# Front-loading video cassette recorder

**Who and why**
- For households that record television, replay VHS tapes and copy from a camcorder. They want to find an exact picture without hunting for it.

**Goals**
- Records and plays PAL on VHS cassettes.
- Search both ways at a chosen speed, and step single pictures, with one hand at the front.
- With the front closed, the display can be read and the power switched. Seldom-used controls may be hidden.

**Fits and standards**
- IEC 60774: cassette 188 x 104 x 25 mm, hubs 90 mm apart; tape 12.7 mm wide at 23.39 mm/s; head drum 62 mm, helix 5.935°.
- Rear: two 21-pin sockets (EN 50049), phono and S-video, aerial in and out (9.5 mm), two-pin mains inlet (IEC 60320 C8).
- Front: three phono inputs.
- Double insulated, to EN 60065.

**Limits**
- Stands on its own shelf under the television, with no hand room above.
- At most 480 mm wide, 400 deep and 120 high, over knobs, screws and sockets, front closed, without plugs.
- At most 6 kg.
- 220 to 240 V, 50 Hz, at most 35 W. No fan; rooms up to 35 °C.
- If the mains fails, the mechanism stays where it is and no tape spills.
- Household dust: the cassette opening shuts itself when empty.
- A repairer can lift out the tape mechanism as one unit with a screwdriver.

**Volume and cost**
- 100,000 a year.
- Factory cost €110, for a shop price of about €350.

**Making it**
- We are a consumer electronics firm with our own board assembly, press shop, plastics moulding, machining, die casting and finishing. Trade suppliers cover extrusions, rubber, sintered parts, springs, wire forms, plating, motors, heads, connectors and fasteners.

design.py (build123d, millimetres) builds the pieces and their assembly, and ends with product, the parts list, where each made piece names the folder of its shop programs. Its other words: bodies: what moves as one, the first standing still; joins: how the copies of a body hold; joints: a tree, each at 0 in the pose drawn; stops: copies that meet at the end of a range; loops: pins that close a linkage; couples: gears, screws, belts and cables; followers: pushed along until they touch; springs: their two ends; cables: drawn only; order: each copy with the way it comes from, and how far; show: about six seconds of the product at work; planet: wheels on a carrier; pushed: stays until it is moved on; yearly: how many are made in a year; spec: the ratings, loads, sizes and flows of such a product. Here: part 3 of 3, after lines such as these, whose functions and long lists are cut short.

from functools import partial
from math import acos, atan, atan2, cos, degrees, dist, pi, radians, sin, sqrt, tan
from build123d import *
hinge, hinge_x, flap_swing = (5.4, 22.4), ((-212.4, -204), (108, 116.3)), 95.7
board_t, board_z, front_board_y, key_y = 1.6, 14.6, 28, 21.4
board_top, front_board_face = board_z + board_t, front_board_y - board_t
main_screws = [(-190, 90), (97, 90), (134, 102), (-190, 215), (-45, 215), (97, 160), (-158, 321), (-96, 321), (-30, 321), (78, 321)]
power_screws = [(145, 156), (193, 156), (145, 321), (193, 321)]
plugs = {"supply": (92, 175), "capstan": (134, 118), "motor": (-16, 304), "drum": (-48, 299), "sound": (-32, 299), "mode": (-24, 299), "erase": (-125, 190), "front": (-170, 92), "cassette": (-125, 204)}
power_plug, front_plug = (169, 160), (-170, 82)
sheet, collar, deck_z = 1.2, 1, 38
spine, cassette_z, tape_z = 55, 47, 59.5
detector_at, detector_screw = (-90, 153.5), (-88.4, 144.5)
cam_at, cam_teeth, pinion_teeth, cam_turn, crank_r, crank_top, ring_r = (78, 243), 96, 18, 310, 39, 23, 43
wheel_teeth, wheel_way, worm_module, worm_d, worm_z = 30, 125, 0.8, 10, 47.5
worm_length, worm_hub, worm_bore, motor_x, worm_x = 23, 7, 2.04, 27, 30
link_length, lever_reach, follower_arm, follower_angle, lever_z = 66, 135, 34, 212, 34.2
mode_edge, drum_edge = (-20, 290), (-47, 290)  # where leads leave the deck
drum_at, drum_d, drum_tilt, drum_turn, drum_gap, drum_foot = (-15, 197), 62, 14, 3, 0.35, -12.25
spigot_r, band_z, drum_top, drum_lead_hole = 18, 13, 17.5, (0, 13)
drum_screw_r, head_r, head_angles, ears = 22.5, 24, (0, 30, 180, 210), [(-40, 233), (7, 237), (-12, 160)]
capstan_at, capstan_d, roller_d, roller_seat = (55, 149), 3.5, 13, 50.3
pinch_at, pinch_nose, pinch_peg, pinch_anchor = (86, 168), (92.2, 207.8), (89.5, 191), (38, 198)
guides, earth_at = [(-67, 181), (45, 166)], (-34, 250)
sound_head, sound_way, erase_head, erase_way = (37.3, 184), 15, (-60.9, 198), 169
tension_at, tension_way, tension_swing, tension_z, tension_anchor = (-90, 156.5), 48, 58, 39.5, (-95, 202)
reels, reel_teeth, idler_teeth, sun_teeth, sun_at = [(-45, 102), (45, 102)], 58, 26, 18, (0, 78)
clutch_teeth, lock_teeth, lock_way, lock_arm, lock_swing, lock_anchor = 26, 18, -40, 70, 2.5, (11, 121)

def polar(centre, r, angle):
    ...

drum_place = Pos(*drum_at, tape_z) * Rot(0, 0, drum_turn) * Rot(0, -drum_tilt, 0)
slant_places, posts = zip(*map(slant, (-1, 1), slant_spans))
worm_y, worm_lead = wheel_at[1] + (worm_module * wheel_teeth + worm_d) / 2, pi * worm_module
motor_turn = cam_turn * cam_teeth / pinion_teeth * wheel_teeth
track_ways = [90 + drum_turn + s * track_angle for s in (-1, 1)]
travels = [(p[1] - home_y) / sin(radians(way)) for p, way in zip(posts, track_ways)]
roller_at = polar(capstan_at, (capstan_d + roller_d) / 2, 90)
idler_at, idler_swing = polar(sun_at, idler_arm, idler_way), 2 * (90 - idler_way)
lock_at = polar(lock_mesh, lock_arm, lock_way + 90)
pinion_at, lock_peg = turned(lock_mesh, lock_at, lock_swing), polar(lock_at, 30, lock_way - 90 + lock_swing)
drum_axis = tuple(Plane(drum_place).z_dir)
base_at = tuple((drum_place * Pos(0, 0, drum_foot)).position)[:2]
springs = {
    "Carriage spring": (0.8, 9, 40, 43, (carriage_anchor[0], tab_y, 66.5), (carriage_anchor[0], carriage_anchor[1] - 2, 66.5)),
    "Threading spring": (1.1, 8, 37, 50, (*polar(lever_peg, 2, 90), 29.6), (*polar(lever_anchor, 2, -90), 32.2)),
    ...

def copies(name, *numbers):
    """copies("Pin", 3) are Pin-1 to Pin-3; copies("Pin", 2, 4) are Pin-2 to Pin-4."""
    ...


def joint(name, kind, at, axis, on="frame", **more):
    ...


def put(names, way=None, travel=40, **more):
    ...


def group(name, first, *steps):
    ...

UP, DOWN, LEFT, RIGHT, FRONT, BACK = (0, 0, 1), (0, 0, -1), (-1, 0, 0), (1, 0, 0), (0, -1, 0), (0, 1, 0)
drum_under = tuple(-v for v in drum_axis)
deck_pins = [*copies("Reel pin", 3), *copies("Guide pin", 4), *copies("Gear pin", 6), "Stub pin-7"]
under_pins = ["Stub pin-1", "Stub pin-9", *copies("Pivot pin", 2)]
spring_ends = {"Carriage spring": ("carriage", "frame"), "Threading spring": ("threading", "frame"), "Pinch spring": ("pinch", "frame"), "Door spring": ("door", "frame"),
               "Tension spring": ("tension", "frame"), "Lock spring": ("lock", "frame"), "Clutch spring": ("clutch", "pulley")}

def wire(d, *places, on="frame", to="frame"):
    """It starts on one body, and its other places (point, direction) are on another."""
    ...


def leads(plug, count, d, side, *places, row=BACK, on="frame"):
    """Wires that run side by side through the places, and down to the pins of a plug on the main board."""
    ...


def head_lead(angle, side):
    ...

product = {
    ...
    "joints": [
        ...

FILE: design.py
        *[joint(f"slide {k + 1}", "slide", (*posts[k], deck_z), (*polar((0, 0), 1, way), 0), range=[-travels[k] - 1, 0]) for k, way in enumerate(track_ways)],
        joint("tension", "hinge", (*tension_at, tension_z), DOWN, range=[0, tension_swing + 3]),
        joint("lock", "hinge", (*lock_at, lever_z), DOWN, range=[0, lock_swing]),  # while the tape is unthreaded, the capstan motor takes up the slack at a low current

        joint("lock pinion", "hinge", (*pinion_at, lever_z), UP, "lock"),
        joint("pinch", "hinge", (*pinch_at, deck_z), DOWN, range=[0, 22]),
        joint("roller", "hinge", (*roller_at, tape_z), UP, "pinch"),
        joint("drum", "hinge", (*drum_at, tape_z), drum_axis),
        joint("capstan", "hinge", (*capstan_at, deck_z), DOWN),
        joint("pulley", "hinge", (*sun_at, deck_z), DOWN),
        joint("swing", "hinge", (*sun_at, deck_z), UP, range=[0, idler_swing]),
        joint("clutch", "hinge", (*sun_at, deck_z), DOWN, "swing"),  # it turns in the deck's bush, on the swing's axis
        joint("idler", "hinge", (*idler_at, deck_z), DOWN, "swing"),
        *[joint(name, "hinge", (*p, deck_z), DOWN) for name, p in zip(("supply reel", "take-up reel"), reels)],
    ],

    "stops": [
        *[{"joint": f"slide {k}", "at": 0, "between": [f"{side} slide-1", "Drum base-1"]} for k, side in ((1, "Left"), (2, "Right"))],
        {"joint": "tension", "at": 0, "between": ["Pivot pin-4", "Brake band-1"]},
        {"joint": "lock", "at": lock_swing, "between": ["Lock lever-1", "Clutch bush-1"]},
    ],
    "loops": [{"between": [f"link {k + 1}", f"slide {k + 1}"], "at": (*p, lever_z), "axis": UP} for k, p in enumerate(posts)],

    "couples": [
        {"follows": "worm wheel", "drive": "loading", "ratio": 1 / wheel_teeth, "between": ["Worm wheel-1", "Worm-1"]},
        {"follows": "cam", "drive": "worm wheel", "ratio": -pinion_teeth / cam_teeth, "between": ["Cam gear-1", "Worm wheel-1"]},
        {"follows": "pulley", "drive": "capstan", "between": ["Clutch pulley-1", "Capstan-1"], "belt": "Belt-1"},
        {"follows": "clutch", "drive": "pulley", "ratio": 1, "between": ["Clutch felt-1", "Clutch pulley-1"], "friction": True, "planet": True},
        {"follows": "idler", "drive": "clutch", "ratio": -sun_teeth / idler_teeth, "between": ["Idler gear-1", "Centre gear-1"]},
        {"follows": "take-up reel", "drive": "idler", "ratio": -idler_teeth / reel_teeth, "between": ["Reel table-2", "Idler gear-1"]},  # play only: the tape turns the supply reel, and in rewind the idler does
        {"follows": "roller", "drive": "capstan", "between": ["Pinch roller-1", "Capstan-1"], "friction": True},
    ],
    "followers": [
        {"joint": "pinch", "between": ["Pinch arm-1", "Cam gear-1"], "toward": -1},
        {"joint": "threading", "between": ["Stub pin-2", "Cam gear-1"], "pushed": True},  # the spring pulls the pin along the groove's inner wall until the slides meet their Vs
        {"joint": "tension", "between": ["Tension arm-1", "Left slide-1"], "toward": -1},
        {"joint": "lock", "between": ["Lock lever-1", "Pinch arm-1"], "toward": 1},
        {"joint": "carriage", "between": ["Carriage slider-1", "Cam gear-1"], "toward": 1},
        {"joint": "holder", "between": ["Gear pin-7", "Right side-1"], "toward": -1},
        {"joint": "opener", "between": ["Door opener-1", "Gear pin-7"], "toward": -1},
        {"joint": "door", "between": ["Cassette door-1", "Door opener-1", "Cassette-1"], "toward": -1},
    ],
    "springs": [{"copy": f"{name}-1", "from": [a, springs[name][4]], "to": [b, springs[name][5]]} for name, (a, b) in spring_ends.items()],
    "cables": [
        *leads("supply", 2, 1.7, (0.7, 0.7, 0), ((*power_plug, board_top), UP), ((130, 168, 30), LEFT)),
        *leads("front", 8, 1.2, RIGHT, ((front_plug[0], front_board_y, front_plug[1]), BACK), ((front_plug[0], 70, 62), (0, 1, -1)), row=RIGHT),
        *leads("motor", 2, 1.2, (0, 5, 0), ((motor_x - 30.8, worm_y, worm_z), LEFT)),
        *leads("capstan", 5, 1, BACK, ((*polar(capstan_at, 27.5, -10), 28.5), RIGHT), ((116, 118, 26), RIGHT)),
        *leads("drum", 9, 0.5, RIGHT, ((drum_place * Pos(0, 14, drum_foot - 2.5)).position, DOWN), ((*polar(base_at, 22, 90), deck_z + 1.2), BACK), ((-13, 240, 41), BACK), ((*polar(drum_edge, -1, 90), deck_z + 2), BACK), ((*polar(drum_edge, 5, 90), 34), DOWN)),
        *[wire(0.5, *[((drum_place * Pos(x, drum_lead_hole[1], z)).position, drum_under) for z in (drum_foot + 3, drum_foot)]) for x in (-0.6, 0.6)],
        *leads("sound", 4, 1, RIGHT, ((*polar(sound_head, 7, sound_way), tape_z + 8), UP), ((28, 240, 76), (-0.4, 1, 0)), ((-28, 286, 46), (0, 1, -1))),
        *leads("erase", 2, 1.2, BACK, ((*polar(erase_head, 12, erase_way), tape_z), LEFT), ((-116, 190, 50), (-1, 0, -1))),
        *leads("mode", 4, 0.3, (1, 1, 0), *[((*polar(cam_at, r, 160), deck_z + 0.3), (*polar((0, 0), 1, 160), 0)) for r in (10.4, 51)], ((*polar(mode_edge, -1, 90), deck_z + 1.6), BACK), ((*polar(mode_edge, 5, 90), 33), DOWN)),
        *leads("cassette", 2, 0.8, RIGHT, ((detector_at[0], detector_at[1] + 3, 44), BACK), ((-90, 200, 62), BACK), ((-118, 204, 50), (-1, 0, -1)), on="holder"),
        *[head_lead(angle, side) for angle in head_angles for side in (-1, 1)],
        wire(1, ((*polar(earth_at, 2, 180), deck_z + 0.8), LEFT), ((-56, 288, 43), BACK), ((*polar(plugs["drum"], 8, 90), 26), DOWN), ((*polar(plugs["drum"], 8, 90), board_top), DOWN)),  # the deck's signal ground
    ],
    "order": [
        group("lever", "Threading lever-1", put("Stub pin-2", UP), put("Stub pin-3", DOWN), put("Link stud-1", UP)),
        group("tension", "Tension arm-1", put(["Tension pole-1", "Pivot pin-4"], UP), put("Gear pin-8", DOWN)),
        group("band", "Brake band-1", put("Band felt-1", UP)),
        group("lock", "Lock lever-1", put(["Gear pin-9", "Stub pin-8"], DOWN), put("Lock pinion-1", DOWN), put("Clip-14", LEFT, 8)),
        *[group(f"slide {k}", f"{side} slide-1", put(f"Slant pin-{k}", tuple(Plane(place).z_dir)), put(f"Guide post-{k}", UP), put(f"Guide roller-{k}", UP)) for k, side, place in zip((1, 2), ("Left", "Right"), slant_places)],
        group("cam", "Cam gear-1", put(copies("Home pin", 2), UP)),
        group("clutch", "Clutch shaft-1", put("Clutch spring-1", UP), put("Clutch pulley-1", UP), put("Clutch felt-1", UP), put("Clutch disc-1", UP)),
        group("idler", "Idler arm-1", put("Pivot pin-3", UP), put("Wave washer-1", UP), put("Idler gear-1", UP), put("Clip-10", LEFT, 8)),
        *[group(f"brake {k}", f"Brake leaf-{k}", put(f"Brake felt-{k}", DOWN)) for k in (1, 2)],
        group("pinch", "Pinch arm-1", put("Pinch roller-1", UP), put("Roller axle-1", UP)),
        group("upper drum", "Upper drum-1", put("Drum shaft-1", drum_under), put("Transformer rotor-1", drum_under), put(copies("Video head", 4), drum_under), put(copies("Head screw", 4), drum_under)),
        group("drum", "Lower drum-1",
              put(["Bearing outer-1", "Bearing inner-1"], drum_axis), put(["Bearing spacer-1", "Shaft spacer-1", "Lead bush-1"], drum_axis), put(["Bearing outer-2", "Bearing inner-2"], drum_axis), put("Transformer stator-1", drum_axis),
              put("Drum motor stator-1", drum_under), put("Drum base-1", drum_under), put(copies("Drum screw", 3), drum_axis), put("@upper drum", drum_axis), put("Drum motor rotor-1", drum_under)),
        group("carriage", "Cassette holder-1",
              put(copies("Cassette spring", 2), DOWN, 10), put(copies("Rivet", 2), UP), put("Latch stud-1", LEFT, 10), put("Cassette detector-1", DOWN), put("Detector screw-1", DOWN),
              put("Cassette-1", FRONT, 120),
              put("Carriage slider-1", UP, 70), put(copies("Stub pin", 4, 5), LEFT), put(["Gear pin-7", "Stub pin-6"], RIGHT),
              put("Left side-1", LEFT), put("Cassette door-1", RIGHT), put("Right side-1", RIGHT), put("Door spring-1", LEFT)),
        group("deck", "Deck plate-1",
              put([*deck_pins, "Clutch bush-1", "Tension bush-1"], UP), put(under_pins, DOWN), put(["Mode switch-1", "Mode wiper-1"], UP), put("Mode screw-1", DOWN), put(copies("Edge strip", 2), BACK),
              put("@drum", drum_axis, 60), put(copies("Small screw", 5, 7), UP, 60),
              *[put(f"@slide {k + 1}", path=[(*polar((0, 0), -travels[k], way), 0), (0, 0, 60)]) for k, way in enumerate(track_ways)],
              put(["Washer-1", *copies("Spacer", 2)], DOWN), put("@lever", DOWN), put(["Link-1", "Washer-3"], DOWN), put(["Link-2", "Washer-2"], DOWN), put(copies("Clip", 6, 9), LEFT, 8), put("Threading spring-1", DOWN),
              put("@cam", UP), put(["Loading motor-1", "Motor shaft-1"], LEFT), put(copies("Motor screw", 2), RIGHT, 8), put("Worm-1", RIGHT, 20), put("Worm wheel-1", UP),
              put("Washer-4", DOWN), put("@lock", DOWN), put("Clip-13", LEFT, 8), put("Lock spring-1", DOWN),
              put("@clutch", DOWN), put("@idler", UP), put("Centre gear-1", UP), put(copies("Reel table", 2), UP), put("@brake 1", UP), put("@brake 2", UP),
              put("@tension", UP), put("@band", UP), put("Band screw-1", UP), put(copies("Clip", 11, 12), LEFT, 8), put("Tension spring-1", UP),
              put(["Capstan motor-1", "Capstan-1"], DOWN, 60), put(copies("Capstan screw", 3), UP), put("@pinch", UP), put(copies("Clip", 5), LEFT, 8), put("Pinch spring-1", UP),
              put("Belt-1", in_place="wound"),  # stretched over its pulleys
              put(["Sound head-1", "Erase head-1", "Earth plate-1"], UP, 60), put([*copies("Small screw", 8, 9), *copies("Leaf screw", 3)], UP, 60),
              put("@carriage", UP, 80), put(copies("Small screw", 4), UP, 80), put("Door opener-1", RIGHT), put("Opener washer-1", RIGHT), put("Opener screw-1", RIGHT), put("Carriage spring-1", UP)),
        group("flap", "Flap-1", put("Window-1", FRONT), put(copies("Magnet", 2), BACK)),
        group("controls", "Control panel-1", put(copies("Button", 4), BACK)),
        group("dial", "Jog dial-1", put("Knob clip-1", BACK)),
        group("front board", "Front board-1",
              *[put([f"Key switch-{k}", f"Key plunger-{k}"], FRONT) for k in range(1, 6)], *[put([f"Level control-{k}", f"Level shaft-{k}"], FRONT) for k in (1, 2, 3)],
              put(["Encoder-1", "Encoder sleeve-1", "Encoder shaft-1"], FRONT), put(["Display-1", "Front sockets-1"], FRONT)),
        group("front", "Front panel-1",
              put(copies("Magnet", 3, 4), FRONT), put("@flap", FRONT), put("Hinge pin-1", LEFT, 15), put("Hinge pin-2", RIGHT, 15), put("@controls", FRONT), put(copies("Panel screw", 4), BACK),
              put("Power button-1", BACK), put("@front board", BACK, 70), put(copies("Front screw", 7), BACK), put("Shuttle ring-1", FRONT), put("@dial", FRONT)),
        group("main board", "Main board-1", put(["Scart sockets-1", "Rear sockets-1", "Tuner-1", "End lamp-1", *copies("End sensor", 2), *copies("Reel sensor", 2)], UP)),
        group("power board", "Power board-1", put("Mains inlet-1", UP)),
        put("Frame-1"),
        put("@main board", path=[(0, -16, 0), (0, 0, 110)]), put("@power board", path=[(0, -8, 0), (0, 0, 110)]), put(copies("Board screw", len(main_screws + power_screws)), UP, 100),
        put("@deck", UP, 110), put(copies("Deck screw", 4), UP, 80), put("@front", FRONT, 60),
        put("Bottom plate-1", DOWN), put([*copies("Bottom screw", 4), *copies("Foot", 2), *copies("Rear pad", 2)], DOWN), put([*copies("Foot screw", 4), *copies("Front pad", 2)], DOWN),
        put("Cover-1", UP, 110), put(copies("Cover screw", 2), LEFT), put(copies("Cover screw", 3, 4), RIGHT),
    ],
    "show": [
        {"move": {"flap": flap_swing}, "seconds": 0.5},
        {"move": {"loading": -motor_turn}, "seconds": 2},
        {"move": {"cassette": 110}, "seconds": 0.5},
        {"move": {"cassette": 0}, "seconds": 0.5},
        {"move": {"loading": 0}, "seconds": 2},
        {"move": {"flap": 0}, "seconds": 0.5},
        {"light": True, "move": {"capstan": 1530, "drum": 3600, "jog": 360, "shuttle": 60}, "seconds": 2, "steady": True},
    ],
    "spec": {"size": [430, 356, 107], "volts": 230, "watts": 30},
}
